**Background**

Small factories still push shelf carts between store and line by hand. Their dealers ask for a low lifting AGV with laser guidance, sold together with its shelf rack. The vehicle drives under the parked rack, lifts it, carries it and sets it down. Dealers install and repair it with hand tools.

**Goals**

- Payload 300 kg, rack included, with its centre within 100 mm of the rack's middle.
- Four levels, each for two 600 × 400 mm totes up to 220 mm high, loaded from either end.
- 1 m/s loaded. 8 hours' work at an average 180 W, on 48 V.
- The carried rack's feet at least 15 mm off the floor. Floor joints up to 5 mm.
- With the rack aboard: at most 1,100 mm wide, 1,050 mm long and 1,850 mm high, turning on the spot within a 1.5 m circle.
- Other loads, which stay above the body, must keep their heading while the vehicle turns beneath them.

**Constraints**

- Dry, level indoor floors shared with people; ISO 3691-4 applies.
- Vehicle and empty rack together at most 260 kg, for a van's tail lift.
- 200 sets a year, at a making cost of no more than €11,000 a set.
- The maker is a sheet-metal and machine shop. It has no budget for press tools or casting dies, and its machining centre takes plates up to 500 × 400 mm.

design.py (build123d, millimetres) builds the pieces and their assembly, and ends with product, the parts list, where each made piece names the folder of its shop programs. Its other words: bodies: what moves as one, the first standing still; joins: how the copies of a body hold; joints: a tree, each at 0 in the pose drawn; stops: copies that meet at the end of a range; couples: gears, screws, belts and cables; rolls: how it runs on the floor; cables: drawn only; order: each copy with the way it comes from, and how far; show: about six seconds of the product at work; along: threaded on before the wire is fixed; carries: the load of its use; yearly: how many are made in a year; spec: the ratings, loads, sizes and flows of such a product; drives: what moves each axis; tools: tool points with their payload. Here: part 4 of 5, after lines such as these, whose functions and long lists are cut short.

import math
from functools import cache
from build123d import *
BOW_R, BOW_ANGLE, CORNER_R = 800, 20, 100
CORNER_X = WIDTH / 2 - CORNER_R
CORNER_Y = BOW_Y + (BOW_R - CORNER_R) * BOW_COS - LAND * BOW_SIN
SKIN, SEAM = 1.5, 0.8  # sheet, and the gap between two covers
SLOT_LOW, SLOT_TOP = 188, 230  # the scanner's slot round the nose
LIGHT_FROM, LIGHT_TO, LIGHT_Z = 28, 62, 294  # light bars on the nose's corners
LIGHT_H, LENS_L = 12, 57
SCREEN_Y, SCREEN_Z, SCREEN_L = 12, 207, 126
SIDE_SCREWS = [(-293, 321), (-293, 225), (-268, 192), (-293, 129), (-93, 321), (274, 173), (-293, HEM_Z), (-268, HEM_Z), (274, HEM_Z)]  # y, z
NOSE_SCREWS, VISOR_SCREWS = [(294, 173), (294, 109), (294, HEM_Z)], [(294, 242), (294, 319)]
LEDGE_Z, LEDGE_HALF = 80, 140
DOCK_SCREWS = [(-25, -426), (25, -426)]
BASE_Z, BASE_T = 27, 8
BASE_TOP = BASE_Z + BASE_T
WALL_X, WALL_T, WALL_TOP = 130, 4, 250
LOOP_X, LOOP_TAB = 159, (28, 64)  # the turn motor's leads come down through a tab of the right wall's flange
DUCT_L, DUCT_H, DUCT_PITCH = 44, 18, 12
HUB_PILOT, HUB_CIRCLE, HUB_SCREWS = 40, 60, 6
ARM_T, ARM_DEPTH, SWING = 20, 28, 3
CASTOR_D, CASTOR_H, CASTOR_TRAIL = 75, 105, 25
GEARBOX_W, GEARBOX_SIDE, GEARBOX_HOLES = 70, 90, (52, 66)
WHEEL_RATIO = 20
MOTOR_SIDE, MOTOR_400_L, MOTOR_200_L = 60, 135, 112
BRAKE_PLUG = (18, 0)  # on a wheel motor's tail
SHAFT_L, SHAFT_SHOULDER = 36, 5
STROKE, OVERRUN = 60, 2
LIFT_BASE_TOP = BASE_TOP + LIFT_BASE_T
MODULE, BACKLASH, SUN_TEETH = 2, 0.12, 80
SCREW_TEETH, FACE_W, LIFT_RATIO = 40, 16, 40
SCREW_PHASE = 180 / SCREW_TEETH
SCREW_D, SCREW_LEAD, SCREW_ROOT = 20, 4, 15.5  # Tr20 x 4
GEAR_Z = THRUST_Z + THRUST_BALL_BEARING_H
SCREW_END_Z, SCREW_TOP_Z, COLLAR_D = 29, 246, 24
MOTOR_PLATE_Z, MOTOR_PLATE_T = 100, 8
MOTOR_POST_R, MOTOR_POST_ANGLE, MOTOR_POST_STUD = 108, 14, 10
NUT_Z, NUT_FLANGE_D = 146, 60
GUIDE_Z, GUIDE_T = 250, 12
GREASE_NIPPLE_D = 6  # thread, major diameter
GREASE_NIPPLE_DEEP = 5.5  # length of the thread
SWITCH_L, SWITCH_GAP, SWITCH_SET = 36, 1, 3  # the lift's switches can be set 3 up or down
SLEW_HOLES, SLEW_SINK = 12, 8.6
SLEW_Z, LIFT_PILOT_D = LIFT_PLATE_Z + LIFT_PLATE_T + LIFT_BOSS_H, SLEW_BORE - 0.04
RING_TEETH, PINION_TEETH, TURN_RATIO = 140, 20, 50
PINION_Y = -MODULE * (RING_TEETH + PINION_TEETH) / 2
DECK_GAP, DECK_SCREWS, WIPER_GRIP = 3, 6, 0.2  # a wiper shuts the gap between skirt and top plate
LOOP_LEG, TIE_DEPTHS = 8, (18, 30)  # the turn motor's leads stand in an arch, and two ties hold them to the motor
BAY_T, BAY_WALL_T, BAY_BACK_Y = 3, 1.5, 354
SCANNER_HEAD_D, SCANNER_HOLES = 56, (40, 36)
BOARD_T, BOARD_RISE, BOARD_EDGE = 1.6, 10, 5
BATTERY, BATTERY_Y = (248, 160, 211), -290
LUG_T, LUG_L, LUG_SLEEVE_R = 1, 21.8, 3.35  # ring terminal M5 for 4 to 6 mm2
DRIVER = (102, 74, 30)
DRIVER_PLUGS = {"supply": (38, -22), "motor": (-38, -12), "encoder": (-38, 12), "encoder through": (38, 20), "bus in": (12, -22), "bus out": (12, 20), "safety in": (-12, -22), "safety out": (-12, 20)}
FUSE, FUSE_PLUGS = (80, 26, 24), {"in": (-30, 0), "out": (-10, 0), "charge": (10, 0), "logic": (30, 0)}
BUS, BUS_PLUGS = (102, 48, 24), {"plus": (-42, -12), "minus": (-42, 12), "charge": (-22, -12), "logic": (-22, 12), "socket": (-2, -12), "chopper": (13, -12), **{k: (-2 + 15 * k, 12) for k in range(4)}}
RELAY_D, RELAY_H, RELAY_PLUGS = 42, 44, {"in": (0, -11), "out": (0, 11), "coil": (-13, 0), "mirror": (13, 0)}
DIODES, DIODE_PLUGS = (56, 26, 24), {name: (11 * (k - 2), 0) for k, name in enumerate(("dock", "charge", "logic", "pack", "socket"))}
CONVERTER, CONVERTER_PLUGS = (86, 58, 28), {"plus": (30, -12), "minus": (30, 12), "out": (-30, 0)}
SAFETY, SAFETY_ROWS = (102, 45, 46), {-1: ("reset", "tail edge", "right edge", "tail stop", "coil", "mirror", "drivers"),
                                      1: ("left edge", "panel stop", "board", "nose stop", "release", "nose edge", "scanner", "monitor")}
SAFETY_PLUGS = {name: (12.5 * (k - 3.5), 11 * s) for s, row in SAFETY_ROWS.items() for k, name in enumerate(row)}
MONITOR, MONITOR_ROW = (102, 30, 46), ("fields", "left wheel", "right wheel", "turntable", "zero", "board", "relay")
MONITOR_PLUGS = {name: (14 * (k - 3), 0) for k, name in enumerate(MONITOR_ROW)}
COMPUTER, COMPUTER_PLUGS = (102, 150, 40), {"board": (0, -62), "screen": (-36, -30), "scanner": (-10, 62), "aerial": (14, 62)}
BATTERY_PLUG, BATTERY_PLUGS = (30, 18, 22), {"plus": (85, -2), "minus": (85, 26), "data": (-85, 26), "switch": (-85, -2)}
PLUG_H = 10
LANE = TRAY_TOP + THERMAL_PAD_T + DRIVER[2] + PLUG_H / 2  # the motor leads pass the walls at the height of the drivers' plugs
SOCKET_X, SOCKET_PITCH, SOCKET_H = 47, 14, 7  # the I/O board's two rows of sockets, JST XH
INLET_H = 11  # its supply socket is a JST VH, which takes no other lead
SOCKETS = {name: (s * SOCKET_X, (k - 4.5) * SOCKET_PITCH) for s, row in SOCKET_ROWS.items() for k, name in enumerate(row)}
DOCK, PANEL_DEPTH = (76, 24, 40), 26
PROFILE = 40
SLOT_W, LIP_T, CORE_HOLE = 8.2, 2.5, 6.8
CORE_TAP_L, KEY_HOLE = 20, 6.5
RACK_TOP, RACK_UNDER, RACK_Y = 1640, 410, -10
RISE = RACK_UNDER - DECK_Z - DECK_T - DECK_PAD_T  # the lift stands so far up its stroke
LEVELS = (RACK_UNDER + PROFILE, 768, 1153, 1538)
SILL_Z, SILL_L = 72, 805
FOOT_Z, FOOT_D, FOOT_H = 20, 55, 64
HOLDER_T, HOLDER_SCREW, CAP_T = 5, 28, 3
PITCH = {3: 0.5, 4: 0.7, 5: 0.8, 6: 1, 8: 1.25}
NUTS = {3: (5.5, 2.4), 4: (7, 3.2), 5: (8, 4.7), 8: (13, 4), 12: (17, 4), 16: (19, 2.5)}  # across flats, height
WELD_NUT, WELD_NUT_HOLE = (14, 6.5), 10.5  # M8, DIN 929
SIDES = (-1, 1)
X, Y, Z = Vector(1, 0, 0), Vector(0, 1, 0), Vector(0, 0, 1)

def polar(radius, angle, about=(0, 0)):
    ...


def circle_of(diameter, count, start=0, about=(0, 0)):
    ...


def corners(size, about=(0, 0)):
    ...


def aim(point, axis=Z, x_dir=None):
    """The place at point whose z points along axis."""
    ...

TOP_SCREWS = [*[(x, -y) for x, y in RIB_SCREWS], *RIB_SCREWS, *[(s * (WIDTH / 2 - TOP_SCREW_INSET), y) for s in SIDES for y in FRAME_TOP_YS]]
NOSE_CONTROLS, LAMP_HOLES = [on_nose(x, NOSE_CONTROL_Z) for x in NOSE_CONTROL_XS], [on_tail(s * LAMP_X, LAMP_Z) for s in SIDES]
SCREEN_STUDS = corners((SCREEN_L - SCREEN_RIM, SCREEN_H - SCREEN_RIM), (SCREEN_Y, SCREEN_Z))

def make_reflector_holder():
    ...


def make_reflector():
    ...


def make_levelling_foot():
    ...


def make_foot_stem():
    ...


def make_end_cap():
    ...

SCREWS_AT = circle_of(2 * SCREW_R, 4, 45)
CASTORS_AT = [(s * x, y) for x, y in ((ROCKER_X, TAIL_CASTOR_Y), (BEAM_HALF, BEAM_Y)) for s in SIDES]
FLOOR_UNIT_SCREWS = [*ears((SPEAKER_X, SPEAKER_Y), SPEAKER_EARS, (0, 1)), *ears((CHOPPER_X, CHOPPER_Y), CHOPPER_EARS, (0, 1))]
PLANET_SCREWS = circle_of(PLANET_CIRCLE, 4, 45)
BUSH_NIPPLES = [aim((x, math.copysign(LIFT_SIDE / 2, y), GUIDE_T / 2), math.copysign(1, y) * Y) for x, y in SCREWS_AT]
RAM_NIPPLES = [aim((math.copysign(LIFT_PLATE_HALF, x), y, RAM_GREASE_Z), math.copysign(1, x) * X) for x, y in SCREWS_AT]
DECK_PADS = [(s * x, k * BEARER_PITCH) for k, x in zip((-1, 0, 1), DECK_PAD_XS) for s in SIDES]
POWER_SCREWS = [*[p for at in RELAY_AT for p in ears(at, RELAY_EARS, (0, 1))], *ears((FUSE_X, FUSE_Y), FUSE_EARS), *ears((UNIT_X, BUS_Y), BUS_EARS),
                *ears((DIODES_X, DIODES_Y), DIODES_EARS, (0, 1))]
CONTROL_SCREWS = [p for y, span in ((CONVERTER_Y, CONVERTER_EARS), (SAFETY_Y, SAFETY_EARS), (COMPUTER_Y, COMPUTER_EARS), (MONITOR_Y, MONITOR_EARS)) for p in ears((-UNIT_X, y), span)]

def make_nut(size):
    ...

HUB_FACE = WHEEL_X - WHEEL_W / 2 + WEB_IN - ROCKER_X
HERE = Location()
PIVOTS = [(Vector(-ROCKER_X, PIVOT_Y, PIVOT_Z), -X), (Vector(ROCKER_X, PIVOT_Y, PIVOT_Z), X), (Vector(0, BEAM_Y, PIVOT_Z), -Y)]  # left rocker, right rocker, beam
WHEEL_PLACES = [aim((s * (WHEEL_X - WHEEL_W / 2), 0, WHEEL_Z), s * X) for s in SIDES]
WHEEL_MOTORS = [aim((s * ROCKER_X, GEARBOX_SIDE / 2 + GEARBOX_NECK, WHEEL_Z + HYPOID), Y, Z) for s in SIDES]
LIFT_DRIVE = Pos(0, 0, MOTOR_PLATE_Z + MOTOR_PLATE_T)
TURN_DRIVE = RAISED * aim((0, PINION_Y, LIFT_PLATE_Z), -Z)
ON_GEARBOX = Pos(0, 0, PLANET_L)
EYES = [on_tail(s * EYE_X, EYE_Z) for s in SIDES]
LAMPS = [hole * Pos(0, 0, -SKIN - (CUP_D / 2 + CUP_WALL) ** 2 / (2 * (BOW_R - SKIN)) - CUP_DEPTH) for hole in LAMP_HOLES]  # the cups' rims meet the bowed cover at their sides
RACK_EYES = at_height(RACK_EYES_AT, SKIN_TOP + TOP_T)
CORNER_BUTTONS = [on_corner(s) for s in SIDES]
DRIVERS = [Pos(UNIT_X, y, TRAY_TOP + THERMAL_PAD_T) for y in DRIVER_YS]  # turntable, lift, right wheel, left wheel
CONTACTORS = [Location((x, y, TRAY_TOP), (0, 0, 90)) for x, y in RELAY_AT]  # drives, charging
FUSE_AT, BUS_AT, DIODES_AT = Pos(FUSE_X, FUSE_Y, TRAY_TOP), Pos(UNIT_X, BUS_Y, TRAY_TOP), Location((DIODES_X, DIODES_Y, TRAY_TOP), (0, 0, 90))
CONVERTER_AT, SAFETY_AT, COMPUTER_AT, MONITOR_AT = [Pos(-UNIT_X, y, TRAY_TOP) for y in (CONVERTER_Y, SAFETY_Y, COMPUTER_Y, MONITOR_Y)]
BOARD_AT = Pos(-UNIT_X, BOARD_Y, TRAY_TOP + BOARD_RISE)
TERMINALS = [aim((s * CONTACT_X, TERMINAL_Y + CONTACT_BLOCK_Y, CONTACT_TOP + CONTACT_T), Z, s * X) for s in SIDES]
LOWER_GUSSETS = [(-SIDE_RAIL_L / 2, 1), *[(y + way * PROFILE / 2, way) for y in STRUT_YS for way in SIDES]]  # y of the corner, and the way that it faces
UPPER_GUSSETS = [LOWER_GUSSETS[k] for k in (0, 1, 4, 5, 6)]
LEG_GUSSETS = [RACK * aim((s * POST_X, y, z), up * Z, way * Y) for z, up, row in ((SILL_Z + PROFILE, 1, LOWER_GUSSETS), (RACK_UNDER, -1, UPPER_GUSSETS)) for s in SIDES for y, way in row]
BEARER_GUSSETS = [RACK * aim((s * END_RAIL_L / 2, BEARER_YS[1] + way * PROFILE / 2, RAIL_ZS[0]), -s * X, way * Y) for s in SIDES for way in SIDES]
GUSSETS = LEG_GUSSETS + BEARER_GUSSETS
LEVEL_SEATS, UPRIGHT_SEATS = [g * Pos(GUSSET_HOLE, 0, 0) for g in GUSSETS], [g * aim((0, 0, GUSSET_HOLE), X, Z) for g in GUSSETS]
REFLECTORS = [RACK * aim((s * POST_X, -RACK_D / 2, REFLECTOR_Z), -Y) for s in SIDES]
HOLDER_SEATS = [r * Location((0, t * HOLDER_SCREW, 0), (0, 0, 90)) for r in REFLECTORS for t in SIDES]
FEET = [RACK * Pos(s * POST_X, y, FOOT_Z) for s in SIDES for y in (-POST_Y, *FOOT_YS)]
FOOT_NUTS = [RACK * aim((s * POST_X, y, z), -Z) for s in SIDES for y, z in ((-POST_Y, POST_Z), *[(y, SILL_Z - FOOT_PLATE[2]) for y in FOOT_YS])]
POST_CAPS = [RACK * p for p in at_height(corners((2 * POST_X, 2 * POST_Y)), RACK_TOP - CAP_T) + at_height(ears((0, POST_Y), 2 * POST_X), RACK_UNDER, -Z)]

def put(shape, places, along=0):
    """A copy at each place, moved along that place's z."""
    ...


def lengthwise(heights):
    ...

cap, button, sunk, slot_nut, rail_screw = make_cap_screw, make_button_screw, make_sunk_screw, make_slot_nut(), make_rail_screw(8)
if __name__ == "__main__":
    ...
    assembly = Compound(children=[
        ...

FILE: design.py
        *put(make_levelling_foot(), FEET),  # Levelling foot
        *put(make_foot_stem(), FEET),  # Foot stem
        *put(make_nut(8), FOOT_NUTS),  # Foot jam nut
        *put(make_reflector_holder(), REFLECTORS),  # Reflector holder
        *put(sunk(6, 12), HOLDER_SEATS, HOLDER_T),  # Holder screw

        *put(make_reflector(), REFLECTORS, HOLDER_T),  # Reflector
        *put(make_end_cap(), POST_CAPS + [p * Pos(0, 0, SILL_L) for p in lengthwise([SILL_Z + PROFILE / 2])]),  # End cap
    ])


# The product: pieces

YELLOW, BLACK, BRIGHT = "#f2c500 paint", "black paint", "aluminium"
STEEL, SHEET, C45, PLATE, FORMING, EXTRUDED = "mild steel S235", "steel DC01", "steel C45", "aluminium 6061-T6", "aluminium 5052-H32", "aluminium 6063-T6"


def n(piece, *numbers):
    """The names of copies: numbers, or ranges as pairs."""
    return [f"{piece}-{k}" for number in numbers or (1,) for k in (range(number[0], number[1] + 1) if isinstance(number, tuple) else [number])]


def nth(piece, group, size):
    """The copies of one group (from 1), where each group has size of them."""
    return n(piece, (group * size - size + 1, group * size))


def one(*pieces, number=1):
    return [f"{piece}-{number}" for piece in pieces]


def made(material, finish, *pieces):
    return {piece: {"folder": piece.lower().replace(" ", "_"), "material": material, "finish": finish} for piece in pieces}


def unit(name, finish, grams, material="steel", **more):
    return {"bought": name, "material": material, "finish": finish, "grams": grams, **more}


def thread(size, start, end, male=False, pitch=None):
    return {"male": male, "d": size, "pitch": pitch or PITCH[size], "from": list(start), "to": list(end)}


def taps(size, points, start, end):
    return [thread(size, (x, y, start), (x, y, end)) for x, y in points]


def barrel(size):
    return [thread(size, (0, 0, 8 - PANEL_DEPTH), (0, 0, 0), True, 1)]


def panel_nut(size):
    flats, height = NUTS[size]
    return unit(f"thin panel nut M{size}x1, hexagon {flats}, {height} thick, brass", "nickel", 3, "brass", threads=[thread(size, (0, 0, 0), (0, 0, height), pitch=1)])


def standoff(size, length, stud=0):
    foot = thread(size, (0, 0, -stud), (0, 0, 0), True) if stud else thread(size, (0, 0, 0), (0, 0, 2.4 * size))
    name = f"male-female hexagon standoff M{size} x {length} + {stud}" if stud else f"hexagon standoff M{size} x {length}"
    return unit(name, "zinc steel", round(length * size * size / 56), threads=[thread(size, (0, 0, length), (0, 0, length - 2.4 * size)), foot])


WHEEL_UNIT = "servo gearmotor 48 V 400 W 3000 rpm with 24 V spring brake, 2500-line encoder and right-angle hypoid gearbox 20:1"
LIFT_UNIT = "servo gearmotor 48 V 400 W 3000 rpm with 24 V spring brake, encoder and planetary gearbox 40:1"
TURN_UNIT = "servo gearmotor 48 V 200 W 3000 rpm with 24 V spring brake, encoder and planetary gearbox 50:1"
CASTOR_UNIT = "twin-wheel swivel castor for AGVs, plate 100 x 85, 75 mm polyurethane wheels, 200 kg"
SLEW_UNIT = "bolted crossed roller bearing 115 x 240 x 28, static 135 kN"
THRUST_UNIT = "thrust ball bearing 51102, 15 x 28 x 9"
FOOT_UNIT = "levelling foot M8 x 40, base 55, 200 kg"
SWITCH_THREAD, SCANNER_TAPS = [thread(8, (0, 0, 0), (0, 0, SWITCH_L - 4), True, 1)], taps(3, corners(SCANNER_HOLES), 0, 8)
GEARBOX_TAPS, SHAFT_TAP = taps(5, PLANET_SCREWS, 0, 13), taps(5, [(0, 0)], -SHAFT_L, 14 - SHAFT_L)
RAIL_SCREWS = {size: unit(f"flanged button head screw M{size} x 20, ISO 7380-2, 10.9", "zinc steel", grams, threads=[thread(size, (0, 0, 0), (0, 0, -CORE_TAP_L), True)]) for size, grams in ((6, 6), (8, 12))}
MESH = "welded wire mesh panel, 4 mm wire, powder coated"
STRIP = "self-adhesive switching strip, 38 x 8, with 5 of give, made to length, 24 V, with 8k2 end resistor"
STOP_BUTTON = unit("emergency stop button 16 mm, low head, twist release, 2 NC", "red plastic", 22, "PA6", threads=barrel(16))

STANDARD = {
    "ISO4762 M3x6": ["Board screw"], "ISO4762 M3x8": ["Scanner screw"], "ISO4762 M4x8": ["Driver screw", "Unit screw", "Keeper screw"], "ISO4762 M4x10": ["Receiver screw"],
    "ISO4762 M4x12": ["Contact screw"], "ISO4762 M5x8": ["Guard screw"], "ISO4762 M5x12": ["End screw"], "ISO4762 M5x16": ["Lift gearbox screw", "Ram screw"],
    "ISO4762 M5x20": ["Nut screw", "Contact block screw"], "ISO4762 M5x25": ["Turn gearbox screw"], "ISO4762 M5x30": ["Housing screw"], "ISO4762 M6x12": ["Bay screw", "Ledge screw"],
    "ISO4762 M6x20": ["Post head screw", "Cone screw"], "ISO4762 M8x16": ["Castor screw"], "ISO4762 M8x20": ["Gearbox screw", "Wheel screw", "Lift base screw"],
    "ISO4762 M8x25": ["Block screw", "Guide screw"], "ISO4762 M8x30": ["Outer ring screw"], "ISO4762 M8x35": ["Inner ring screw"],
    "ISO7380 M4x6": ["Cover screw"], "ISO7380 M4x8": ["Tray screw"], "ISO7380 M6x10": ["Shelf screw"], "ISO7380 M6x12": ["Gusset screw", "Socket screw"], "ISO7380 M8x12": ["Blanking screw"],
    "ISO10642 M4x10": ["Top screw"], "ISO10642 M6x12": ["Holder screw"], "ISO10642 M6x20": ["Foot plate screw"], "ISO10642 M8x20": ["Deck screw"], "ISO10642 M8x25": ["Column foot screw"],
    "ISO4032 M3": ["Screen nut"], "ISO4032 M4": ["Cradle nut"], "ISO4032 M5": ["Terminal nut"], "ISO4035 M8": ["Foot jam nut"], "ISO4035 M8x1": ["Lift switch nut", "Zero switch nut"],
    "ISO10511 M14x1.5": ["Bearing nut"], "ISO10511 M16x1.5": ["Pivot nut"], "DIN137 M5": ["Terminal washer"], "STUD M4x20": ["Cradle stud"], "STUD M5x12": ["Terminal stud"],
    "ISO2338 6x16": ["Gearbox dowel"], "ISO2338 8x16": ["Block dowel"], "ISO2338 8x20": ["Lift dowel"],
    "BEARING 6204": ["Pivot bearing outer ring", "Pivot bearing inner ring"], "BEARING 6202": ["Screw bearing outer ring", "Screw bearing inner ring"],
}

PIECES = {
    **made(STEEL, YELLOW, "Base plate", "Left wall", "Right wall", "Bulkhead", "Left frame", "Right frame", "Nose bracket", "Cover rib", "Tail ledge", "Lamp cup"),
    **made(SHEET, YELLOW, "Tail cover", "Left cover", "Right cover", "Nose cover"),
    **made(STEEL, BLACK, "Rocker arm", "Front beam", "Gearbox pad", "Castor pad", "Battery keeper"),
    **made(STEEL, "zinc steel", "Bearing block", "Cone socket"),
    **made(SHEET, BLACK, "Wheel guard", "Scanner cradle"),
    **made(C45, "blackened steel", "Pivot pin", "Pivot spacer", "Lift screw", "Screw gear", "Sun gear", "Turn pinion", "Ring gear", "Centring cone"),
    **made(C45, "chrome", "Ram"),
    **made("phosphor bronze", "bronze", "Lift nut", "Guide bush"),
    **made(PLATE, BRIGHT, "Wheel core", "Lift base", "Screw housing", "Guide column", "Motor plate", "Guide plate", "Lift plate", "Foot plate"),
    **made(FORMING, BRIGHT, "Top plate", "Control tray", "Power tray"),
    **made(FORMING, BLACK, "Deck", "Deck skirt", "Bay floor", "Bay wall", "Bay roof", "Reflector holder"),
    **made("rubber NBR", "black rubber", "Stop pad", "Deck pad", "Top mat"),
    **made("TPU", "#1f4f8f plastic", "Tread"),
    **made("PC", "black plastic", "Visor"),
    **made("acrylic", "black plastic", "Fascia"),
    **made("acrylic", "white plastic", "Reflector"),
    **made("phenolic laminate", "black plastic", "Contact block"),
    **made("copper", "nickel", "Charging contact"),
    **made("FR4", "green", "IO board"),
    **made(EXTRUDED, BRIGHT, "Tail post", "Nose post", "Cross rail", "Bottom rail", "Side rail", "Top bar", "Sill", "Strut"),
    **made(FORMING, "polished aluminium", "Shelf"),
    **{piece: {"bought": name} for name, pieces in STANDARD.items() for piece in pieces},
    "Visor screw": {"bought": "ISO7380 M4x6", "material": "stainless steel", "finish": "stainless steel"},
    "Sling nut": unit("hexagon weld nut M8, DIN 929", YELLOW, 6, threads=taps(8, [(0, 0)], -0.9, WELD_NUT[1])),
    "Grease nipple": unit("grease nipple M6, DIN 71412 A, straight", "zinc steel", 3.1, "zinc steel", threads=[thread(GREASE_NIPPLE_D, (0, 0, -GREASE_NIPPLE_DEEP), (0, 0, 0), True)]),
    "Deck wiper": unit("self-adhesive lip seal profile 6 x 3, 1840 long, ends bonded", "black rubber", 20, "rubber EPDM"),
    "Castor plate": unit(CASTOR_UNIT, "zinc steel", 480), "Castor fork": unit(CASTOR_UNIT, "zinc steel", 340), "Castor wheels": unit(CASTOR_UNIT, "#b5452a plastic", 420, "polyurethane"),
    "Wheel gearbox": unit(WHEEL_UNIT, BRIGHT, 1700, "aluminium", threads=taps(8, corners(GEARBOX_HOLES), GEARBOX_SIDE / 2, GEARBOX_SIDE / 2 - 13)),
    "Wheel flange": unit(WHEEL_UNIT, "bright steel", 1200, threads=taps(8, circle_of(HUB_CIRCLE, HUB_SCREWS), HUB_FACE, GEARBOX_W / 2 + 1)),
    "Wheel motor": unit(WHEEL_UNIT, BLACK, 1400, "aluminium"), "Wheel rotor": unit(WHEEL_UNIT, "bright steel", 450),
    "Lift gearbox": unit(LIFT_UNIT, BRIGHT, 950, threads=GEARBOX_TAPS), "Lift shaft": unit(LIFT_UNIT, "bright steel", 200, threads=SHAFT_TAP),
    "Lift motor": unit(LIFT_UNIT, BLACK, 1400, "aluminium"), "Lift rotor": unit(LIFT_UNIT, "bright steel", 450),
    "Turn gearbox": unit(TURN_UNIT, BRIGHT, 950, threads=GEARBOX_TAPS), "Turn shaft": unit(TURN_UNIT, "bright steel", 200, threads=SHAFT_TAP),
    "Turn motor": unit(TURN_UNIT, BLACK, 1050, "aluminium"), "Turn rotor": unit(TURN_UNIT, "bright steel", 350),
    "Thrust bearing seat": unit(THRUST_UNIT, "ground steel", 8.9, "bearing steel 100Cr6"), "Thrust bearing washer": unit(THRUST_UNIT, "ground steel", 9.1, "bearing steel 100Cr6"),
    "Thrust bearing balls": unit(THRUST_UNIT, "bright steel", 6, "bearing steel 100Cr6 balls in a pressed steel cage"),
    "Slewing bearing inner ring": unit(SLEW_UNIT, "ground steel", 2829, "bearing steel"),
    "Slewing bearing outer ring": unit(SLEW_UNIT, "ground steel", 3971, "bearing steel"),
    "Gear key": unit("parallel key DIN6885 A 5 x 5 x 16, steel C45", "bright steel", 3, C45),
    "Bush circlip": unit("shaft circlip DIN 471 55 x 2, groove 52 x 2.15", "blackened spring steel", 11, "spring steel"),
    "Cross rail screw": RAIL_SCREWS[8], "Side rail screw": RAIL_SCREWS[8], "Sill screw": RAIL_SCREWS[8], "Top bar screw": RAIL_SCREWS[6],
    "Sensor nut": panel_nut(12), "Rack sensor nut": panel_nut(12), "Lamp nut": panel_nut(16), "Corner button nut": panel_nut(16), "Panel button nut": panel_nut(16), "Nose control nut": panel_nut(16),
    "Cable entry": unit("split cable entry grommet for three leads, slot 44 x 18, 4 mm wall", "black rubber", 7, "rubber EPDM"),
    "Ring terminal": unit("insulated crimp eyelet M5 for 4 to 6 mm2", "tin", 2, "copper, tinned"),
    "Lead tie": unit("cable tie 4.8 x 300, heat-stabilised nylon, 220 N", "black plastic", 2, "PA6"),
    "Battery pad": unit("self-adhesive foam tape 30 x 6, 160 long", "black rubber", 4, "foam"),
    "Pivot washer": unit("plain washer ISO 7092, 17 x 28 x 2.5, 300 HV", "zinc steel", 8),
    "End washer": unit("shaft end washer 5.3 x 20 x 2", "zinc steel", 5),
    "Motor post": standoff(6, MOTOR_PLATE_Z - LIFT_BASE_TOP, MOTOR_POST_STUD), "Bay post": standoff(6, SLOT_LOW - BAY_T - BASE_TOP, BASE_T), "Ledge post": standoff(6, LEDGE_Z - BASE_TOP, BASE_T), "Board post": standoff(3, BOARD_RISE, 4),
    "Lift switch": unit("inductive proximity switch M8 x 1, 24 V, PNP, 2 mm range on all metals", "nickel", 18, "brass", threads=SWITCH_THREAD),
    "Zero switch": unit("inductive safety switch M8 x 1, 24 V, PL d, 2 mm range, two outputs that are on while it sees no metal", "nickel", 18, "brass", threads=SWITCH_THREAD),
    "Thermal pad": unit("thermal pad, die-cut, 1 mm", "#8fa3c4 rubber", 20, "silicone"),
    "Servo driver": unit("low-voltage servo driver 48 V, 15 A, 45 A peak, CANopen, with brake output, quick-stop input, encoder through plug and two-channel safe torque off", "dark grey paint", 350, "aluminium"),
    "Contactor": unit("sealed DC contactor 48 V 100 A, 24 V coil, with mirror contact", "black plastic", 200, "PA6"),
    "Main fuse": unit("fuse holder 80 V with 60 A main fuse, 25 A charging fuse and 5 A logic fuse", "black plastic", 90, "PA6"),
    "Fuse block": unit("fuse block 80 V 100 A with five 20 A fuses, minus bar and inrush limiter", "dark grey plastic", 180, "PA6"),
    "Diode module": unit("ideal-diode OR module 80 V, three inputs, 25 A charging output and 5 A fused logic output", "dark grey paint", 80, "aluminium"),
    "Converter": unit("DC-DC converter 48 V to 24 V, 150 W, short-circuit proof", BRIGHT, 300, "aluminium"),
    "Safety relay": unit("configurable two-channel safety relay 24 V, PL e, with twelve inputs, feedback loop, and instant and off-delayed outputs of 3 A", "#e8b400 plastic", 250, "PA6"),
    "Speed monitor": unit("safe speed monitor 24 V, PL d, for three encoders and one switch, with ramp, speed and direction limits and field outputs", "#e8b400 plastic", 200, "PA6"),
    "Brake chopper": unit("brake chopper 48 V with 4.7 ohm resistor, on at 60 V, 50 W, 750 W for 3 s", BRIGHT, 300, "aluminium"),
    "Computer": unit("fanless navigation computer 24 V 25 W with Wi-Fi, CAN and inertial sensor", "dark grey paint", 900, "aluminium"),
    "Speaker": unit("splash-proof voice warning speaker 24 V 5 W", "black plastic", 120, "ABS"),
    "Battery": unit("lithium iron phosphate battery 48 V 30 Ah with protection board, thermistor, switch input and carrying handle", "#2d4f8a paint", 15000),
    "Laser scanner": unit("navigation laser scanner 24 V, 270 degrees, 25 m", "black plastic", 250, "PC", threads=SCANNER_TAPS),
    "Safety scanner": unit("safety laser scanner 24 V, PL d, 3 m, with switched sets of three fields", "black plastic", 300, "PC", threads=SCANNER_TAPS),
    "Aerial": unit("self-adhesive Wi-Fi puck aerial", "black plastic", 30, "ABS"),
    "Docking receiver": unit("infrared docking receiver 24 V", "#3a1c12 plastic", 70, "PC", threads=taps(4, [(x, 0) for x, _ in DOCK_SCREWS], 0, 10)),
    "Range sensor": unit("optical range sensor M12 x 1, 24 V", "#2a1210 plastic", 20, "PBT", threads=barrel(12)),
    "Rack sensor": unit("polarised retro-reflective sensor M12 x 1, 24 V", "#2a1210 plastic", 20, "PBT", threads=barrel(12)),
    "Rack target": unit("self-adhesive retro-reflective dot, 20 across", "white plastic", 0.2, "acrylic"),
    "Tail lamp": unit("LED signal lamp 16 mm, 24 V 0.5 W", "#fff0d8 plastic", 12, "PC", threads=barrel(16)),
    "Reset button": unit("square push button 16 mm, 24 V, 1 NO", "dark grey plastic", 18, "PA6", threads=barrel(16)),
    "Tail stop button": unit("square latching stop button 16 mm, 24 V, 2 NC", "#b01c14 plastic", 20, "PA6", threads=barrel(16)),
    "Panel stop button": STOP_BUTTON, "Nose stop button": STOP_BUTTON,
    "Brake release": unit("key selector switch 16 mm, three positions, three poles, 24 V 3 A", "nickel", 30, "zinc", threads=barrel(16)),
    "Service socket": unit("circular panel socket 16 mm, four poles, 125 V 7 A, with dust cap", "nickel", 20, "zinc", threads=barrel(16)),
    "Start button": unit("metal push button 16 mm, 24 V, 1 NO", "stainless steel", 18, "stainless steel", threads=barrel(16)),
    "Power switch": unit("metal latching push switch 16 mm, 60 V 1 A, 1 NO", "stainless steel", 18, "stainless steel", threads=barrel(16)),
    "Touch screen": unit("touch screen 5 inch, stud mounted, 24 V 4 W", "#1c4a8c plastic", 260, "PC", threads=[thread(3, (y - SCREEN_Y, z - SCREEN_Z, -6), (y - SCREEN_Y, z - SCREEN_Z, 0), True) for y, z in SCREEN_STUDS]),
    "Safety edge": unit("self-adhesive safety edge, 38 high, 24 V, with 8k2 end resistor", "black rubber", 380, "rubber EPDM"),
    "Tail bumper": unit(STRIP, "black rubber", 150, "rubber NBR"), "Side bumper": unit(STRIP, "black rubber", 210, "rubber NBR"),
    "Light bar": unit("flexible LED light bar, blue, 24 V 2 W", "#2030d0 plastic", 15, "polyurethane"),
    "Gusset": unit("die-cast corner bracket 40 x 40 for profile, slot 8", "#9a9c9e paint", 36, "aluminium"),
    "Slot nut": unit("T-slot nut for profile 40, slot 8, M6, steel", "zinc steel", 9, threads=taps(6, [(0, 0)], -0.6, -LIP_T - 5)),
    "Low mesh": unit(MESH + ", 793 x 301", "#d6c24a paint", 940), "Mesh": unit(MESH + ", 793 x 368", "#d6c24a paint", 1200), "Top mesh": unit(MESH + ", 793 x 95", "#d6c24a paint", 310),
    "Levelling foot": unit(FOOT_UNIT, "black plastic", 30, "PA6"), "Foot stem": unit(FOOT_UNIT, "zinc steel", 22, threads=[thread(8, (0, 0, FOOT_H), (0, 0, 24), True)]),
    "End cap": unit("end cap for profile 40 x 40", "dark grey plastic", 5, "PA6"),
}


# The product: bodies and joints

HANDS = {1: "left", 2: "right"}
FOUR = (1, 2, 3, 4)
LOWER, UPPER = 2 * len(LOWER_GUSSETS), len(GUSSETS)
RACK_COUNTS = {"Tail post": 2, "Nose post": 2, "Cross rail": 14, "Cross rail screw": 28, "Bottom rail": 2, "Side rail": 6, "Side rail screw": 16, "Top bar": 2, "Top bar screw": 4, "Sill": 2, "Sill screw": 2,
               "Strut": 6, "Gusset": UPPER, "Slot nut": 2 * UPPER + 32, "Gusset screw": 2 * UPPER, "Shelf": 4, "Shelf screw": 16, "Low mesh": 2, "Mesh": 4, "Top mesh": 2, "Foot plate": 4, "Foot plate screw": 8,
               "Levelling foot": 6, "Foot stem": 6, "Foot jam nut": 6, "Reflector holder": 2, "Holder screw": 4, "Reflector": 2, "End cap": 8, "Cone socket": 2, "Socket screw": 4, "Rack target": 2}


def on_pivot(k):
    return one("Pivot pin", "Pivot washer", "Pivot nut", number=k) + nth("Pivot spacer", k, 2) + nth("Pivot bearing inner ring", k, 2)


def castor_mount(k):
    return one("Castor pad", "Castor plate", number=k) + nth("Castor screw", k, 4)


BODIES = {
    "chassis": ["Base plate-1"],
    **{f"{hand} rocker": one("Rocker arm", "Gearbox pad", "Wheel gearbox", "Wheel motor", number=k) + nth("Gearbox screw", k, 4) + nth("Gearbox dowel", k, 2) + on_pivot(k) + castor_mount(k) for k, hand in HANDS.items()},
    **{f"{hand} wheel": one("Wheel flange", "Wheel core", "Tread", number=k) + nth("Wheel screw", k, HUB_SCREWS) for k, hand in HANDS.items()},
    **{f"{hand} rotor": n("Wheel rotor", k) for k, hand in HANDS.items()},
    "beam": n("Front beam") + on_pivot(3) + castor_mount(3) + castor_mount(4),
    **{f"castor {k}": n("Castor fork", k) for k in FOUR},
    **{f"castor wheels {k}": n("Castor wheels", k) for k in FOUR},
    **{f"screw {k}": one("Lift screw", "Gear key", "Screw gear", "Bearing nut", "Screw bearing inner ring", "Thrust bearing balls", "Thrust bearing washer", number=k) for k in FOUR},
    "sun": one("Lift shaft", "Sun gear", "End washer", "End screw"),
    "lift rotor": n("Lift rotor"),
    "lift": one("Lift plate", "Turn gearbox", "Turn motor", "Slewing bearing inner ring", "Zero switch") + n("Zero switch nut", 1, 2) + n("Ram", (1, 4)) + n("Lift nut", (1, 4)) + n("Ram screw", (1, 12)) + n("Nut screw", (1, 12))
    + n("Turn gearbox screw", (1, 4)) + n("Inner ring screw", (1, SLEW_HOLES)) + n("Grease nipple", (5, 8)) + n("Lead tie", 1, 2),
    "pinion": one("Turn shaft", "Turn pinion") + one("End washer", "End screw", number=2),
    "turn rotor": n("Turn rotor"),
    "turntable": one("Slewing bearing outer ring", "Ring gear", "Deck", "Deck skirt") + n("Outer ring screw", (1, SLEW_HOLES)) + n("Deck screw", (1, DECK_SCREWS))
    + n("Deck pad", (1, len(DECK_PADS))) + n("Centring cone", 1, 2) + n("Cone screw", 1, 2),
    "rack": [copy for piece, count in RACK_COUNTS.items() for copy in n(piece, (1, count))],
}


def joint(body, on, at, axis, kind="hinge", **more):
    return {"name": body, "type": kind, "on": on, "moves": body, "at": list(at), "axis": list(axis), **more}


SWINGING = ("left rocker", "right rocker", "beam")
JOINTS = [
    *[joint(body, "chassis", at, Y if body == "beam" else X, range=[-SWING, SWING], holds_by="load") for body, (at, _) in zip(SWINGING, PIVOTS)],
    *[joint(f"{hand} wheel", f"{hand} rocker", WHEEL_PLACES[k - 1].position, X) for k, hand in HANDS.items()],
    *[joint(f"{hand} rotor", f"{hand} rocker", WHEEL_MOTORS[k - 1].position, Y) for k, hand in HANDS.items()],
    *[joint(f"castor {k}", SWINGING[min(k - 1, 2)], (x, y, CASTOR_H), Z) for k, (x, y) in zip(FOUR, CASTORS_AT)],
    *[joint(f"castor wheels {k}", f"castor {k}", (x, y - CASTOR_TRAIL, CASTOR_D / 2), X) for k, (x, y) in zip(FOUR, CASTORS_AT)],
    joint("lift", "chassis", (0, 0, GUIDE_Z), Z, "slide", range=[-RISE, STROKE - RISE]),
    *[joint(f"screw {k}", "chassis", (x, y, GEAR_Z), Z) for k, (x, y) in zip(FOUR, SCREWS_AT)],
    joint("sun", "chassis", (0, 0, GEAR_Z), Z),
    joint("lift rotor", "chassis", (0, 0, GEAR_Z), Z),
    # Endless under a load that stays above the body. This rack's legs would meet the body at 16 degrees: set up for it, the speed monitor
    # holds the turntable to 6 degrees a second, from which it stops in 0.5, and to the length of the ring gear's groove over the zero switch
    joint("turntable", "lift", (0, 0, SLEW_Z + RISE), Z),
    joint("pinion", "lift", TURN_DRIVE.position, Z),
    joint("turn rotor", "lift", TURN_DRIVE.position, Z),
    joint("rack", "turntable", (0, 0, RACK_UNDER), Z, "slide", range=[0, 400], loose=True),
]

COUPLES = [
    *[{"follows": f"{hand} rotor", "drive": f"{hand} wheel", "ratio": WHEEL_RATIO * (2 * k - 3), "between": one("Wheel rotor", "Wheel flange", number=k), "unit": True} for k, hand in HANDS.items()],
    *[{"follows": f"screw {k}", "drive": "lift", "ratio": -360 / SCREW_LEAD, "between": one("Lift screw", "Lift nut", number=k)} for k in FOUR],
    # The sun meshes with all four screw gears; one mesh is listed
    {"follows": "sun", "drive": "screw 1", "ratio": -SCREW_TEETH / SUN_TEETH, "between": one("Sun gear", "Screw gear")},
    {"follows": "lift rotor", "drive": "sun", "ratio": LIFT_RATIO, "between": one("Lift rotor", "Lift shaft"), "unit": True},
    {"follows": "pinion", "drive": "turntable", "ratio": -RING_TEETH / PINION_TEETH, "between": one("Turn pinion", "Ring gear")},
    {"follows": "turn rotor", "drive": "pinion", "ratio": TURN_RATIO, "between": one("Turn rotor", "Turn shaft"), "unit": True},
]

# Motors give 1.27 N m (400 W) and 0.64 N m (200 W) at 3000 rpm, and three times that at peak. Gearboxes pass 90%, the lift screws 35%.
# "rated" and "peak" are what motor and gearing can give. In service the drivers' current limits, a setting of the controller, hold the lift to 8 kN and the turntable to 100 N m,
# which the stops, keys and gearbox shafts bear; the rated load asks 5.3 kN and 46 N m in motion.
# The safety scanner looks ahead only, so the vehicle drives into and out of the rack nose first, and turns in forward arcs. Backing, docking and turning
# on the spot are held to 0.05 m/s at the outline and to 350 N; loaded, it then stops within 3.5, and the switching strips give 5.
# A load so far aft that the body leans onto the rockers' front pads is seen by the inertial sensor as it is lifted, and is set down again.
DRIVES = [
    *[{"joint": f"{hand} wheel", "by": one("Wheel motor", "Wheel rotor", number=k), "rated": 23, "peak": 68, "speed": 900, "brake": True} for k, hand in HANDS.items()],
    {"joint": "lift", "by": one("Lift motor", "Lift rotor"), "rated": 10000, "peak": 20000, "speed": 10, "brake": True},
    {"joint": "turntable", "by": one("Turn motor", "Turn rotor"), "rated": 190, "peak": 400, "speed": 51, "brake": True},
]


def joined(how, first, others):
    return [[first, other, how] for other in others]


JOINS = [
    # MIG fillet welds on the chassis, arms and deck; TIG tacks on the covers and the scanner bay
    *joined("weld", "Base plate-1", one("Left wall", "Right wall", "Left frame", "Right frame")),
    *[pair for k in (1, 2) for pair in joined("weld", f"Bulkhead-{k}", one("Base plate", "Left wall", "Right wall"))],
    *[pair for k in (1, 2) for pair in joined("weld", f"Rocker arm-{k}", one("Gearbox pad", "Castor pad", number=k))],
    *joined("weld", "Front beam-1", n("Castor pad", 3, 4)),
    *[pair for k, wall in ((1, "Left wall-1"), (2, "Right wall-1")) for pair in joined("weld", f"Nose bracket-{k}", [wall, "Bulkhead-2"])],
    *joined("weld", "Left frame-1", n("Sling nut", 1, 2)), *joined("weld", "Right frame-1", n("Sling nut", 3, 4)),
    *joined("weld", "Deck-1", n("Deck skirt")),
    *joined("weld", "Tail cover-1", one("Cover rib", "Tail ledge") + n("Lamp cup", 1, 2)),
    *joined("weld", "Nose cover-1", n("Cover rib", 2)),
    *joined("weld", "Bay wall-1", one("Bay floor", "Bay roof")),
    *[[f"Tread-{k}", f"Wheel core-{k}", "overmould"] for k in (1, 2)],
    *joined("press", "Guide plate-1", n("Guide bush", (1, 4))),
    *joined("press", "Base plate-1", n("Block dowel", (1, 6))), *joined("press", "Bay roof-1", n("Cradle stud", (1, 3))),
    *[pair for k in (1, 2) for pair in joined("press", f"Gearbox pad-{k}", nth("Gearbox dowel", k, 2))],
    *[[f"Terminal stud-{k}", f"Charging contact-{k}", "press"] for k in (1, 2)],
    *joined("tie", "Turn motor-1", n("Lead tie", 1, 2)),
    *[[f"Bush circlip-{k}", f"Guide bush-{k}", "snap"] for k in FOUR],
    *joined("snap", "Left wall-1", n("Cable entry", 1, 2)), *joined("snap", "Right wall-1", n("Cable entry", (3, 5))),
    *[[f"Pivot bearing outer ring-{k}", f"Bearing block-{k}", "press"] for k in range(1, 7)],
    *[[f"Screw bearing outer ring-{k}", f"Screw housing-{k}", "press"] for k in FOUR],
    # A shaft washer is only a light push fit; the lock nut and the load clamp it under the gear
    *[[f"Thrust bearing washer-{k}", f"Lift screw-{k}", "press"] for k in FOUR],
    *[[f"End cap-{k + 1}", copy, "press"] for k, copy in enumerate(("Tail post-1", "Nose post-1", "Tail post-2", "Nose post-2", "Nose post-1", "Nose post-2", "Sill-1", "Sill-2"))],
    *joined("glue", "Base plate-1", n("Stop pad", (1, 6)) + n("Lift dowel", 1, 2)),
    *joined("glue", "Top plate-1", n("Deck wiper")),
    *joined("glue", "Visor-1", n("Light bar", 1, 2)),
    *joined("glue", "Left cover-1", one("Side bumper", "Fascia")),
    *[[a, b, "glue"] for a, b in (("Side bumper-2", "Right cover-1"), one("Tail bumper", "Tail cover"), one("Safety edge", "Nose cover"), one("Top mat", "Top plate"), one("Aerial", "Bay roof"), one("Battery pad", "Battery keeper"))],
    *joined("glue", "Deck-1", n("Deck pad", (1, len(DECK_PADS)))),
    *[[f"{film}-{k}", f"{back}-{k}", "glue"] for film, back in (("Reflector", "Reflector holder"), ("Rack target", "Cone socket")) for k in (1, 2)],
    # Each mesh panel stands on the floor of a rail's slot, and the slots round it shut it in with some play
    *[[panel, rail, "rests"] for panel, rail in zip(n("Low mesh", 1, 2) + n("Mesh", (1, 4)) + n("Top mesh", 1, 2), n("Bottom rail", 1, 2) + n("Side rail", (1, 6)))],
]


# The product: order of assembly. Screws in metal threads that have no lock nut or jam nut go in with medium threadlocker.

def step(copies, way=None, travel=40, **more):
    return {"put": copies, **({"from": list(way), "travel": travel} if way else {}), **more}


def built(name, steps, way, travel, **more):
    """A group that is built aside, and then put in."""
    return [{"group": name, "steps": steps}, step([f"@{name}"], way, travel, **more)]


def facing(place):
    return place.z_axis.direction


def panel_steps(devices, nuts, places):
    return [s for device, nut, place in zip(devices, nuts, places) for s in (step([device], facing(place)), step([nut], -facing(place)))]


def pivot_steps(k):
    axis = PIVOTS[k - 1][1]
    steps = []
    for j, out in ((2 * k - 1, -axis), (2 * k, axis)):
        block = [step(n("Bearing block", j)), step(one("Pivot bearing outer ring", "Pivot bearing inner ring", number=j), out)]
        steps += [step(n("Pivot spacer", j), out), *built(f"bearing block {j}", block, out, 40)]
    return [*steps, step(n("Pivot pin", k), -axis, 100), step(n("Pivot washer", k), axis), step(n("Pivot nut", k), axis)]


def castor_steps(k):
    return [step(one("Castor plate", "Castor fork", "Castor wheels", number=k), -Z), step(nth("Castor screw", k, 4), -Z, 25)]


def rocker_steps(k):
    out = SIDES[k - 1] * X
    return built(f"{HANDS[k]} rocker", [
        step(n("Rocker arm", k)), step(one("Gearbox pad", "Castor pad", number=k), -Z), step(nth("Gearbox dowel", k, 2), Z),
        step(one("Wheel gearbox", "Wheel flange", "Wheel motor", "Wheel rotor", number=k), -Z), step(nth("Gearbox screw", k, 4), Z),
        *pivot_steps(k), *castor_steps(k),
        *built(f"{HANDS[k]} wheel", [step(n("Wheel core", k)), step(n("Tread", k), in_place="poured")], out, 40), step(nth("Wheel screw", k, HUB_SCREWS), out),
    ], Z, 360)


def screw_unit_steps(k):
    """The thrust bearing comes apart: its shaft washer is pressed onto the screw on the bench, with the collar on the anvil, and only then is set down on the balls."""
    housing = [step(n("Screw housing", k)), step(one("Screw bearing outer ring", "Screw bearing inner ring", number=k), -Z), step(one("Thrust bearing seat", "Thrust bearing balls", number=k), Z)]
    screw = [step(n("Lift screw", k)), step(n("Gear key", k), Vector(*polar(1, SCREW_PHASE)), 10), step(n("Screw gear", k), -Z, 70), step(n("Thrust bearing washer", k), -Z, 50)]
    return [*built(f"screw housing {k}", housing, Z, 30), step(nth("Housing screw", k, 4), Z), *built(f"screw unit {k}", screw, Z, 60), step(n("Bearing nut", k), -Z)]


def ram_steps(k):
    return built(f"ram {k}", [step(n("Ram", k)), step(n("Lift nut", k), -Z), step(nth("Nut screw", k, 3), -Z)], Z, SCREW_TOP_Z - NUT_Z - RISE + SCREW_LEAD, lead=SCREW_LEAD, at=[*SCREWS_AT[k - 1], 0])


def nipple_steps(first, places):
    return [step(n("Grease nipple", first + k), facing(place), 15) for k, place in enumerate(places)]


# The lift is stacked up from its base, each piece in a bored seat. The four screws turn singly until the rams are bolted to the lift plate: each is turned by its gear
# until its ram bears in its seat. Only then does the sun go in, from below; turning a gear by half a tooth to let it in moves that ram by 0.05, within the thread's play.
# Gears, screws and bushes are packed with grease; screws and bushes get more through their nipples, with the deck off.
LIFT_STEPS = [
    step(n("Lift base")), step(n("Guide column", (1, 4)), Z), step(n("Column foot screw", (1, 4)), -Z),
    *[s for k in FOUR for s in screw_unit_steps(k)], step(n("Motor post", (1, 4)), Z),
    *built("lift drive", [step(n("Motor plate")), step(one("Lift gearbox", "Lift shaft", "Lift motor", "Lift rotor"), Z, 45), step(n("Lift gearbox screw", (1, 4)), -Z)], Z, 200),
    step(n("Post head screw", (1, 4)), Z), *[s for k in FOUR for s in ram_steps(k)],
    *built("guide", [step(n("Guide plate")), step(n("Guide bush", (1, 4)), -Z, 60), step(n("Bush circlip", (1, 4)), Z), *nipple_steps(1, BUSH_NIPPLES)], Z, 140), step(n("Guide screw", (1, 4)), Z),
    *built("lift plate", [step(n("Lift plate")), *nipple_steps(5, RAM_NIPPLES),
                          step(one("Turn gearbox", "Turn shaft", "Turn motor", "Turn rotor"), -Z, 45), step(n("Turn gearbox screw", (1, 4)), Z), step(n("Lead tie", 1, 2), in_place="tied"),
                          step(n("Turn pinion"), Z), step(n("End washer", 2), Z), step(n("End screw", 2), Z),
                          step(n("Zero switch"), -Z), step(n("Zero switch nut", 1), Z), step(n("Zero switch nut", 2), -Z)], Z, 200),
    step(n("Ram screw", (1, 12)), Z), step(n("Sun gear"), -Z, 75), step(n("End washer"), -Z), step(n("End screw"), -Z, 50),
    *built("slewing ring", [step(one("Slewing bearing inner ring", "Slewing bearing outer ring")), step(n("Ring gear"), Z), step(n("Outer ring screw", (1, SLEW_HOLES)), -Z)], Z, 40),
    step(n("Inner ring screw", (1, SLEW_HOLES)), Z, 50),
]


def side_cover_steps(k):
    cover, out = f"{HANDS[k].capitalize()} cover", SIDES[k - 1] * X
    steps = [step(n(cover)), step(n("Side bumper", k), out, 90), *panel_steps(n(("Reset button", "Tail stop button")[k - 1]), n("Corner button nut", k), CORNER_BUTTONS[k - 1:])]
    if k == 1:
        steps += [step(n("Fascia"), out), step(n("Touch screen"), out), step(n("Screen nut", (1, 4)), -out), step(one("Panel stop button", "Start button", "Power switch"), out), step(n("Panel button nut", (1, 3)), -out)]
    return built(cover.lower(), steps, out, 90)


def slot_nuts(seats, chosen):
    """The slot nuts of the chosen seats in one list of seats."""
    before = {"level": 0, "upright": UPPER, "shelf": 2 * UPPER, "foot": 2 * UPPER + 16, "holder": 2 * UPPER + 24, "socket": 2 * UPPER + 28}[seats]
    return n("Slot nut", *[before + k for k in chosen])


def lower_gussets(k):
    return [j + 1 + (k - 1) * len(LOWER_GUSSETS) for j in range(len(LOWER_GUSSETS))]


def upper_gussets(k):
    return [j + 1 + LOWER + (k - 1) * len(UPPER_GUSSETS) for j in range(len(UPPER_GUSSETS))]


def gusset_steps(chosen, up, out):
    """Each gusset and its two screws come in from the rack's outside: one screw goes into the level member, one into the upright."""
    steps = []
    for way in SIDES:
        row, away = [j for j in chosen if GUSSETS[j - 1].x_axis.direction.Y * way > 0], [list((way * Y + up * Z) * 10), list(out * 50)]
        if row:
            steps += [step(n("Gusset", *row), path=away), step(n("Gusset screw", *row), path=[list(up * Z * 24), *away]), step(n("Gusset screw", *[UPPER + j for j in row]), path=[list(way * Y * 24), *away])]
    return steps


def bearer_gussets():
    return [j + 1 + len(LEG_GUSSETS) for j in range(len(BEARER_GUSSETS))]


def bearer_gusset_steps():
    """Each gusset is screwed to the bearer; its second screw is started in a slot nut, which slides into the bottom rail with the end screws."""
    steps = []
    for j in bearer_gussets():
        flank, inward = facing(UPRIGHT_SEATS[j - 1]), facing(LEVEL_SEATS[j - 1])
        steps += [step(n("Gusset", j), flank), step(n("Gusset screw", UPPER + j), flank), step(slot_nuts("level", [j]), -inward), step(n("Gusset screw", j), inward)]
    return steps


def rail_steps(rails, screws, axis, nuts=()):
    """Slot nuts go in from the end, and the end screws are started."""
    return [step(rails), *([step(nuts, axis, 900)] if nuts else []), step(screws[::2], -axis, 25), step(screws[1::2], axis, 25)]


def level_steps(k):
    """Rails, shelf and mesh of one level slide down the posts' slots."""
    drop = RACK_TOP - LEVELS[k - 1] + 60
    (left, right), (first, last) = (n("Bottom rail", 1, 2), (9, 11)) if k == 1 else (nth("Side rail", k - 1, 2), (10 + k, 10 + k))
    screws, nuts = nth("Side rail screw", k, 4), [step(slot_nuts("level", upper_gussets(1) + upper_gussets(2)), Y, 800)] if k == 1 else []
    bearers = rail_steps(n("Cross rail", (first, last)), n("Cross rail screw", (2 * first - 1, 2 * last)), X, slot_nuts("socket", FOUR) + slot_nuts("upright", bearer_gussets()) if k == 1 else ())
    sockets = [step(n("Cone socket", 1, 2), Y), step(n("Socket screw", (1, 4)), Y, 20), step(n("Rack target", 1, 2), -Z), *bearer_gusset_steps()] if k == 1 else []
    sides = [step([left]), *built(f"bearers {k}", bearers + sockets, Y, 770), step([right], Y, 770),
             *nuts, step(screws[::2], -Y, 25), step(screws[1::2], Y, 25)]
    ends = rail_steps(nth("Cross rail", k, 2), nth("Cross rail screw", k, 4), X, slot_nuts("shelf", range(4 * k - 3, 4 * k + 1)))
    mesh = (n("Low mesh", 1, 2), n("Mesh", 1, 2), n("Mesh", 3, 4), n("Top mesh", 1, 2))[k - 1]
    return [*built(f"side rails {k}", sides, Z, drop), *built(f"end rails {k}", ends, Z, drop), step(n("Shelf", k), Z, drop), step(nth("Shelf screw", k, 4), Z, 20), step(mesh, Z, drop)]


def leg_steps(k):
    """The sill with its struts slides up the tail post's slot."""
    lower, upper, feet, out = lower_gussets(k), upper_gussets(k), range(4 * k - 3, 4 * k + 1), SIDES[k - 1] * X
    leg = [step(n("Sill", k)), step(slot_nuts("level", lower) + slot_nuts("foot", feet), Y, 800), step(n("Sill screw", k), -Y, 25),
           step(nth("Strut", k, 3), Z), step(slot_nuts("upright", lower[1:] + upper[1:]), Z, 300), *gusset_steps(lower[1:], 1, out),
           step(nth("Foot plate", k, 2), -Z), step(n("Foot plate screw", *feet), -Z)]
    return [step(slot_nuts("upright", (lower[0], upper[0])) + slot_nuts("holder", (2 * k - 1, 2 * k)), -Z, 340), *built(f"{HANDS[k]} leg", leg, -Z, 60), *gusset_steps(upper, -1, out), *gusset_steps(lower[:1], 1, out)]


RACK_STEPS = [
    step(n("Tail post", 1, 2) + n("Nose post", 1, 2)),
    *[s for k in FOUR for s in level_steps(k)],
    *built("top bars", rail_steps(n("Top bar", 1, 2), n("Top bar screw", (1, 4)), Y), Z, 40),
    *leg_steps(1), *leg_steps(2),
    *[s for k in range(1, 7) for s in built(f"foot {k}", [step(one("Levelling foot", "Foot stem", number=k)), step(n("Foot jam nut", k), Z)], -Z, 40)],
    step(n("Reflector holder", 1, 2), -Y), step(n("Holder screw", (1, 4)), -Y), step(n("Reflector", 1, 2), -Y), step(n("End cap", (1, 4)), Z), step(n("End cap", 5, 6), -Z), step(n("End cap", 7, 8), Y),
]

COVER_SCREWS = len(SIDE_SCREWS + NOSE_SCREWS)
ORDER = [
    step(n("Base plate")), step(one("Left wall", "Right wall"), Z), step(n("Bulkhead", 1, 2), Z, 220), step(one("Left frame", "Right frame"), Z),
    step(n("Nose bracket", 1, 2), Y), step(n("Sling nut", (1, 4)), -Z, 15), step(n("Lift dowel", 1, 2) + n("Block dowel", (1, 6)), Z),
    *built("lift unit", LIFT_STEPS, Z, 320), step(n("Lift base screw", (1, 3)), Z),
    step(n("Lift switch nut", 1, 3), Y, 60), step(n("Lift switch", 1, 2), -X), step(n("Lift switch nut", 2, 4), -X),
    step(n("Cable entry", 1, 2), -X, 20), step(n("Cable entry", 3, 4), X, 20), step(n("Cable entry", 5), Z, 20),
    step(n("Stop pad", (1, 6)), Z), *rocker_steps(1), *rocker_steps(2),

    *built("front beam", [step(n("Front beam")), step(n("Castor pad", 3, 4), -Z), *pivot_steps(3), *castor_steps(3), *castor_steps(4)], None, 0, path=[list(42 * Z), list(200 * Y)]),
    step(n("Block screw", (1, 12)), Z), step(n("Wheel guard", 1, 2), Z, 320), step(n("Guard screw", (1, 4)), Z),
    step(one("Control tray", "Power tray"), -Y, 560), step(nth("Tray screw", 1, 3), -X), step(nth("Tray screw", 2, 3), X),
    step(n("Thermal pad", (1, 4)) + n("Board post", (1, 4)), Z, 170),
    step(n("Servo driver", (1, 4)) + n("Contactor", 1, 2) + one("Main fuse", "Fuse block", "Diode module", "Converter", "Safety relay", "Speed monitor", "Brake chopper", "Computer", "Speaker", "IO board"), Z, 170),
    step(n("Driver screw", (1, 8)) + n("Unit screw", (1, len(POWER_SCREWS + CONTROL_SCREWS + FLOOR_UNIT_SCREWS))) + n("Board screw", (1, 4)), Z),
    step(n("Contact block"), Z), *[s for k in (1, 2) for s in built(f"contact {k}", [step(n("Charging contact", k)), step(n("Terminal stud", k), -Z, 20)], Z, 40)],
    step(n("Contact block screw", 1, 2) + n("Contact screw", (1, 4)), Z), step(n("Ring terminal", 1, 2), Z), step(n("Terminal washer", 1, 2), Z), step(n("Terminal nut", 1, 2), Z),
    step(n("Battery"), Z, 220), *built("keeper", [step(n("Battery keeper")), step(n("Battery pad"), -Z)], Z, 40), step(n("Keeper screw", (1, 3)), Z),
    step(n("Bay post", (1, 4)) + n("Ledge post", 1, 2), Z),
    *built("scanner bay", [step(n("Bay floor")), step(n("Bay wall"), Z), *built("bay roof", [step(n("Bay roof")), step(n("Cradle stud", (1, 3)), -Z, 25)], Z, 40), step(n("Aerial"), Z),
                           step(n("Safety scanner"), -Z), step(n("Scanner screw", (5, 8)), Z, 60), step(n("Cradle nut", (1, 3)), Z),
                           *built("scanner", [step(n("Scanner cradle")), step(n("Laser scanner"), -Z, 50), step(n("Scanner screw", (1, 4)), Z)], Z, 60), step(n("Cradle nut", (4, 6)), Z)], Y, 280),
    step(n("Bay screw", (1, 4)), Z),
    *built("tail cover", [step(n("Tail cover")), step(one("Cover rib", "Tail ledge") + n("Lamp cup", 1, 2), Y), step(n("Tail bumper"), -Y), step(n("Docking receiver"), Y), step(n("Receiver screw", 1, 2), -Z),
                          *panel_steps(n("Range sensor", 1, 2) + n("Tail lamp", 1, 2), n("Sensor nut", 1, 2) + n("Lamp nut", 1, 2), EYES + LAMPS)], -Y, 90),
    step(n("Ledge screw", 1, 2), Z),
    *built("nose cover", [step(n("Nose cover")), step(n("Cover rib", 2), -Y), step(n("Safety edge"), Y, 170),
                          *panel_steps(one("Nose stop button", "Brake release", "Service socket"), n("Nose control nut", (1, 3)), NOSE_CONTROLS)], Y, 170),
    *built("visor", [step(n("Visor")), step(n("Light bar", 1), X - Y), step(n("Light bar", 2), -X - Y)], Y, 170), *side_cover_steps(1), *side_cover_steps(2),
    *[step(nth("Cover screw", k, COVER_SCREWS) + nth("Visor screw", k, len(VISOR_SCREWS)), s * X) for k, s in zip(HANDS, SIDES)],
    *built("top", [step(n("Top plate")), step(n("Top mat"), Z), step(n("Deck wiper"), Z), step(n("Cover rib", 3), -Z), step(n("Top screw", 1, 2), Z),
                   *panel_steps(n("Rack sensor", 1, 2), n("Rack sensor nut", 1, 2), RACK_EYES)], Z, 70),
    step(n("Top screw", (3, len(TOP_SCREWS))) + n("Blanking screw", (1, 4)), Z),
    *built("deck", [step(n("Deck")), step(n("Deck skirt"), -Z), step(n("Deck pad", (1, len(DECK_PADS))), Z), step(n("Centring cone", 1, 2), Z), step(n("Cone screw", 1, 2), Z)], Z, 70), step(n("Deck screw", (1, DECK_SCREWS)), Z),
    *built("rack", RACK_STEPS, Z, 400),
]

# The product: cables
#
# Rails
#   48 V pack, which the power switch turns on and off at its protection board; 60 A main fuse, 10 mm2: through the drive contactor to the fuse block,
#     then 20 A and 2.5 mm2 to each driver, and to the brake chopper, which takes the braking power (380 W at most) that a full pack refuses
#   48 V charging, 25 A fuse: 15 A and 4 mm2 from the contacts, or 5 A from the service socket, through the diode module and the charging contactor;
#     the diodes keep contacts and socket dead from inside
#   48 V logic, 5 A fuse: from pack, contacts or service socket through the diode module to the converter, so a charger wakes a vehicle whose pack is flat
#   24 V, 6 A from the converter: to the I/O board, which feeds computer, safety relay, speed monitor, drivers' logic, lamps and sensors
#   24 V brakes, 1.2 A: only from the safety relay's delayed outputs, or through the brake release
# Loads and inputs
#   turntable motor 200 W (6 A, 18 A peak), its brake and encoder: driver 1; its leads stand in a free arch, which rolls with the stroke and keeps a radius of 7.5 diameters
#   lift motor 400 W (11 A, 33 A peak), its brake and encoder: driver 2, motor and encoder leads
#   left and right wheel motors 400 W (11 A, 33 A peak) and their encoders: drivers 4 and 3, leads with a loop for the rocker
#   wheels' brakes: a lead each to the brake release. Its key gives them the safety relay's output (run), the converter's 24 V, or 24 V from the service socket;
#     in both released positions a further pole holds the relay in its stop, so the vehicle can be pushed but not driven
#   drivers: a CAN and logic lead from the I/O board, and a safety lead with the quick-stop, both torque-off channels and the supply of the lift's and turntable's brakes, each looped from driver to driver
#   speed monitor: the encoders of both wheels and the turntable, through their drivers' plugs, and the zero switch; a lead each to the safety relay, to the safety scanner's
#     field inputs, and to the I/O board, which gets the zero switch's signal
#   three stop buttons, safety edge, three switching strips, safety scanner with its supply, reset button, drive contactor's mirror contact: a lead each to the safety relay
#   lift's low and high switches, range and rack sensors, docking receiver, start button, pack's data: a lead each to the I/O board
#   tail lamps, light bars, speaker, charging contactor's coil: a lead each from the I/O board's switched outputs
#   touch screen and navigation scanner, each with its supply, and aerial: a lead each to the computer; no fan is fitted
# Plugs on the I/O board: those that fit each other have one pin-out
#   supply, VH 2: 24 V, ground; outputs, XH 2: 24 V, switched return; inputs, XH 3: 24 V, ground, signal; CAN, XH 4: 24 V, ground, high, low; safety relay, XH 5: 24 V, ground, signal, switched return, ground
# Stops
#   scanner's field: the relay's instant output goes straight to the drivers' quick-stop, and 1.4 s later, at rest, its delayed outputs drop
#   speed monitor: it sets the scanner's fields by speed and steering, and the narrow one for driving under the rack only under 0.3 m/s. It trips within 0.1 s if the stop's ramp
#     is not followed, if a limit of speed is passed (ahead, blind, turntable), or if the turntable leaves its groove
#   stop button, edge, strip or speed monitor: all outputs drop at once
#   dropped outputs cut the torque by two paths (safe torque off, drive contactor) and take the 24 V from all four spring brakes; a welded contactor bars the reset
# A lead with several cores is drawn as one, and the ties that bundle the leads are not drawn

BEND = 3.3  # a cable's bend radius, in diameters


def port(place, point=(0, 0, 0), way=Z, body="chassis"):
    """Where a lead leaves a part, and which way."""
    at = place * aim(point, way)
    return body, at.position, facing(at)


def top_plug(place, point, height):
    return port(place, (*point, height + PLUG_H))


def waypoint(body, at, way):
    return [body, [round(v, 1) for v in at], [round(v, 3) for v in way]]


def lead(diameter, colour, start, end, height, *via):
    """A cable between two ports. From an upright plug it rises to height; via are its corners: (x, y) at that height, (x, y, z), or (x, y, z, body)."""
    radius = BEND * diameter

    def first_corner(body, at, way):
        return [] if height is None else [(body, Vector(at.X, at.Y, height) if way.Z > 0.99 else at + way * (radius + 1))]

    path = [start[:2], *first_corner(*start), *[(p[3] if len(p) > 3 else "chassis", Vector(*(*p, height)[:3])) for p in via], *first_corner(*end), end[:2]]
    through = [(start[0], start[1], start[2])]
    for (_, a), (body, b), (_, c) in zip(path, path[1:], path[2:]):
        into, out = (b - a).normalized(), (c - b).normalized()
        if (into - out).length > 0.01:
            cut = radius * math.tan(math.radians(into.get_angle(out)) / 2)
            through += [(body, b - into * cut, into), (body, b + out * cut, out)]
    through.append((end[0], end[1], -end[2]))
    through = [p for p, q in zip(through, [*through[1:], None]) if not q or (p[1] - q[1]).length > 0.5]
    return {"d": diameter, "finish": f"{colour} rubber", "through": [waypoint(*p) for p in through]}


def lift_lead(start, free, entry, diameter, colour, *onward):
    """From a plug on the lift through the ports of its free length to an entry in the chassis, and onward as any lead."""
    fixed = lead(diameter, colour, entry, *onward)
    return {**fixed, "through": [waypoint(*p) for p in (start, *free)] + fixed["through"]}


def turn_lead(plug, diameter, y, colour, end):
    """Up the motor's flank through the ties, over in a half circle, and down through the entry in the right wall's tab. It is free from the upper tie to the entry, and its arch rises half as far as the lift."""
    x, z = (MOTOR_SIDE + diameter) / 2, WALL_TOP + LOOP_LEG + RISE / 2
    tied = [port(TURN_DRIVE * ON_GEARBOX, (x, y, depth), -Z, "lift") for depth in TIE_DEPTHS[::-1]]
    foot, head = tied[0][1], Vector(LOOP_X, PINION_Y - math.copysign(DUCT_PITCH, y), z)
    arch = [("lift", Vector(x, foot.Y, z), Z), ("lift", Vector((x + LOOP_X) / 2, (foot.Y + head.Y) / 2, z + (LOOP_X - x) / 2), X), ("chassis", head, -Z)]
    return lift_lead(plug, tied + arch, port(HERE, (LOOP_X, head.Y, WALL_TOP + 2), -Z), diameter, colour, end, None, (LOOP_X, head.Y, LANE))


def wall_entry(side, y):
    return port(HERE, (side * (WALL_X - WALL_T), y, LANE), side * X)


def two_wires(*route):
    """A red and a black wire side by side."""
    middle = lead(3, "", *route)["through"]
    return [{"d": 1.6, "finish": f"{colour} rubber", "through": [[body, [round(v + 0.7 * s, 1) for v in at], way] for body, at, way in middle]} for colour, s in (("red", 1), ("black", -1))]


def socket(name):
    return port(BOARD_AT, (*SOCKETS[name], BOARD_T + (INLET_H if name == "supply" else SOCKET_H)))


def fuse(name):
    return top_plug(FUSE_AT, FUSE_PLUGS[name], FUSE[2])


def fuse_block(name):
    return top_plug(BUS_AT, BUS_PLUGS[name], BUS[2])


def contactor(k, name):
    return top_plug(CONTACTORS[k - 1], RELAY_PLUGS[name], RELAY_H)


def diodes(name):
    return top_plug(DIODES_AT, DIODE_PLUGS[name], DIODES[2])


def converter(name):
    return top_plug(CONVERTER_AT, CONVERTER_PLUGS[name], CONVERTER[2])


def safety(name):
    return top_plug(SAFETY_AT, SAFETY_PLUGS[name], SAFETY[2])


def monitor(name):
    return top_plug(MONITOR_AT, MONITOR_PLUGS[name], MONITOR[2])


def computer(name):
    return top_plug(COMPUTER_AT, COMPUTER_PLUGS[name], COMPUTER[2])


def driver(k, name):
    x, y = DRIVER_PLUGS[name]
    return port(DRIVERS[k - 1], (x - 7, y, DRIVER[2] + PLUG_H / 2), -X) if name in ("motor", "encoder") else top_plug(DRIVERS[k - 1], (x, y), DRIVER[2])


def pack(name):
    x, y = BATTERY_PLUGS[name]
    return port(Pos(0, BATTERY_Y, BASE_TOP), (x + math.copysign(BATTERY_PLUG[0] / 2, x), y, BATTERY[2] + BATTERY_PLUG[2] / 2), math.copysign(1, x) * X)


def motor_plugs(place, length, body="chassis", hand=1):
    """The motor's plug, then the encoder's."""
    return [port(place, (MOTOR_SIDE / 2 + 5, y * hand, length - back), -Z, body) for y, back in ((-9, 63), (9, 33))]


def behind(place, x=0, y=0):
    return port(place, (x, y, -PANEL_DEPTH), -Z)


def sleeve(place):
    return port(place, (0, 0, -SKIN), -Z)


def light_bar(side):
    x, y = polar(CORNER_R - SKIN - 8, 45, (CORNER_X, CORNER_Y))
    return port(HERE, (side * x, y, LIGHT_Z + LIGHT_H / 2), Vector(-side, -1).normalized())


TURN_LEADS, LIFT_LEADS = motor_plugs(TURN_DRIVE * ON_GEARBOX, MOTOR_200_L, "lift", -1), motor_plugs(LIFT_DRIVE * ON_GEARBOX, MOTOR_400_L)
LEFT_LEADS, RIGHT_LEADS = [motor_plugs(place, MOTOR_400_L, body) for place, body in zip(WHEEL_MOTORS, SWINGING)]
BRAKE_LEADS = [port(place, (*BRAKE_PLUG, MOTOR_400_L + PLUG_H), Z, body) for place, body in zip(WHEEL_MOTORS, SWINGING)]
CHARGE_TABS = [port(place, (LUG_L, 0, LUG_SLEEVE_R), X) for place in TERMINALS]
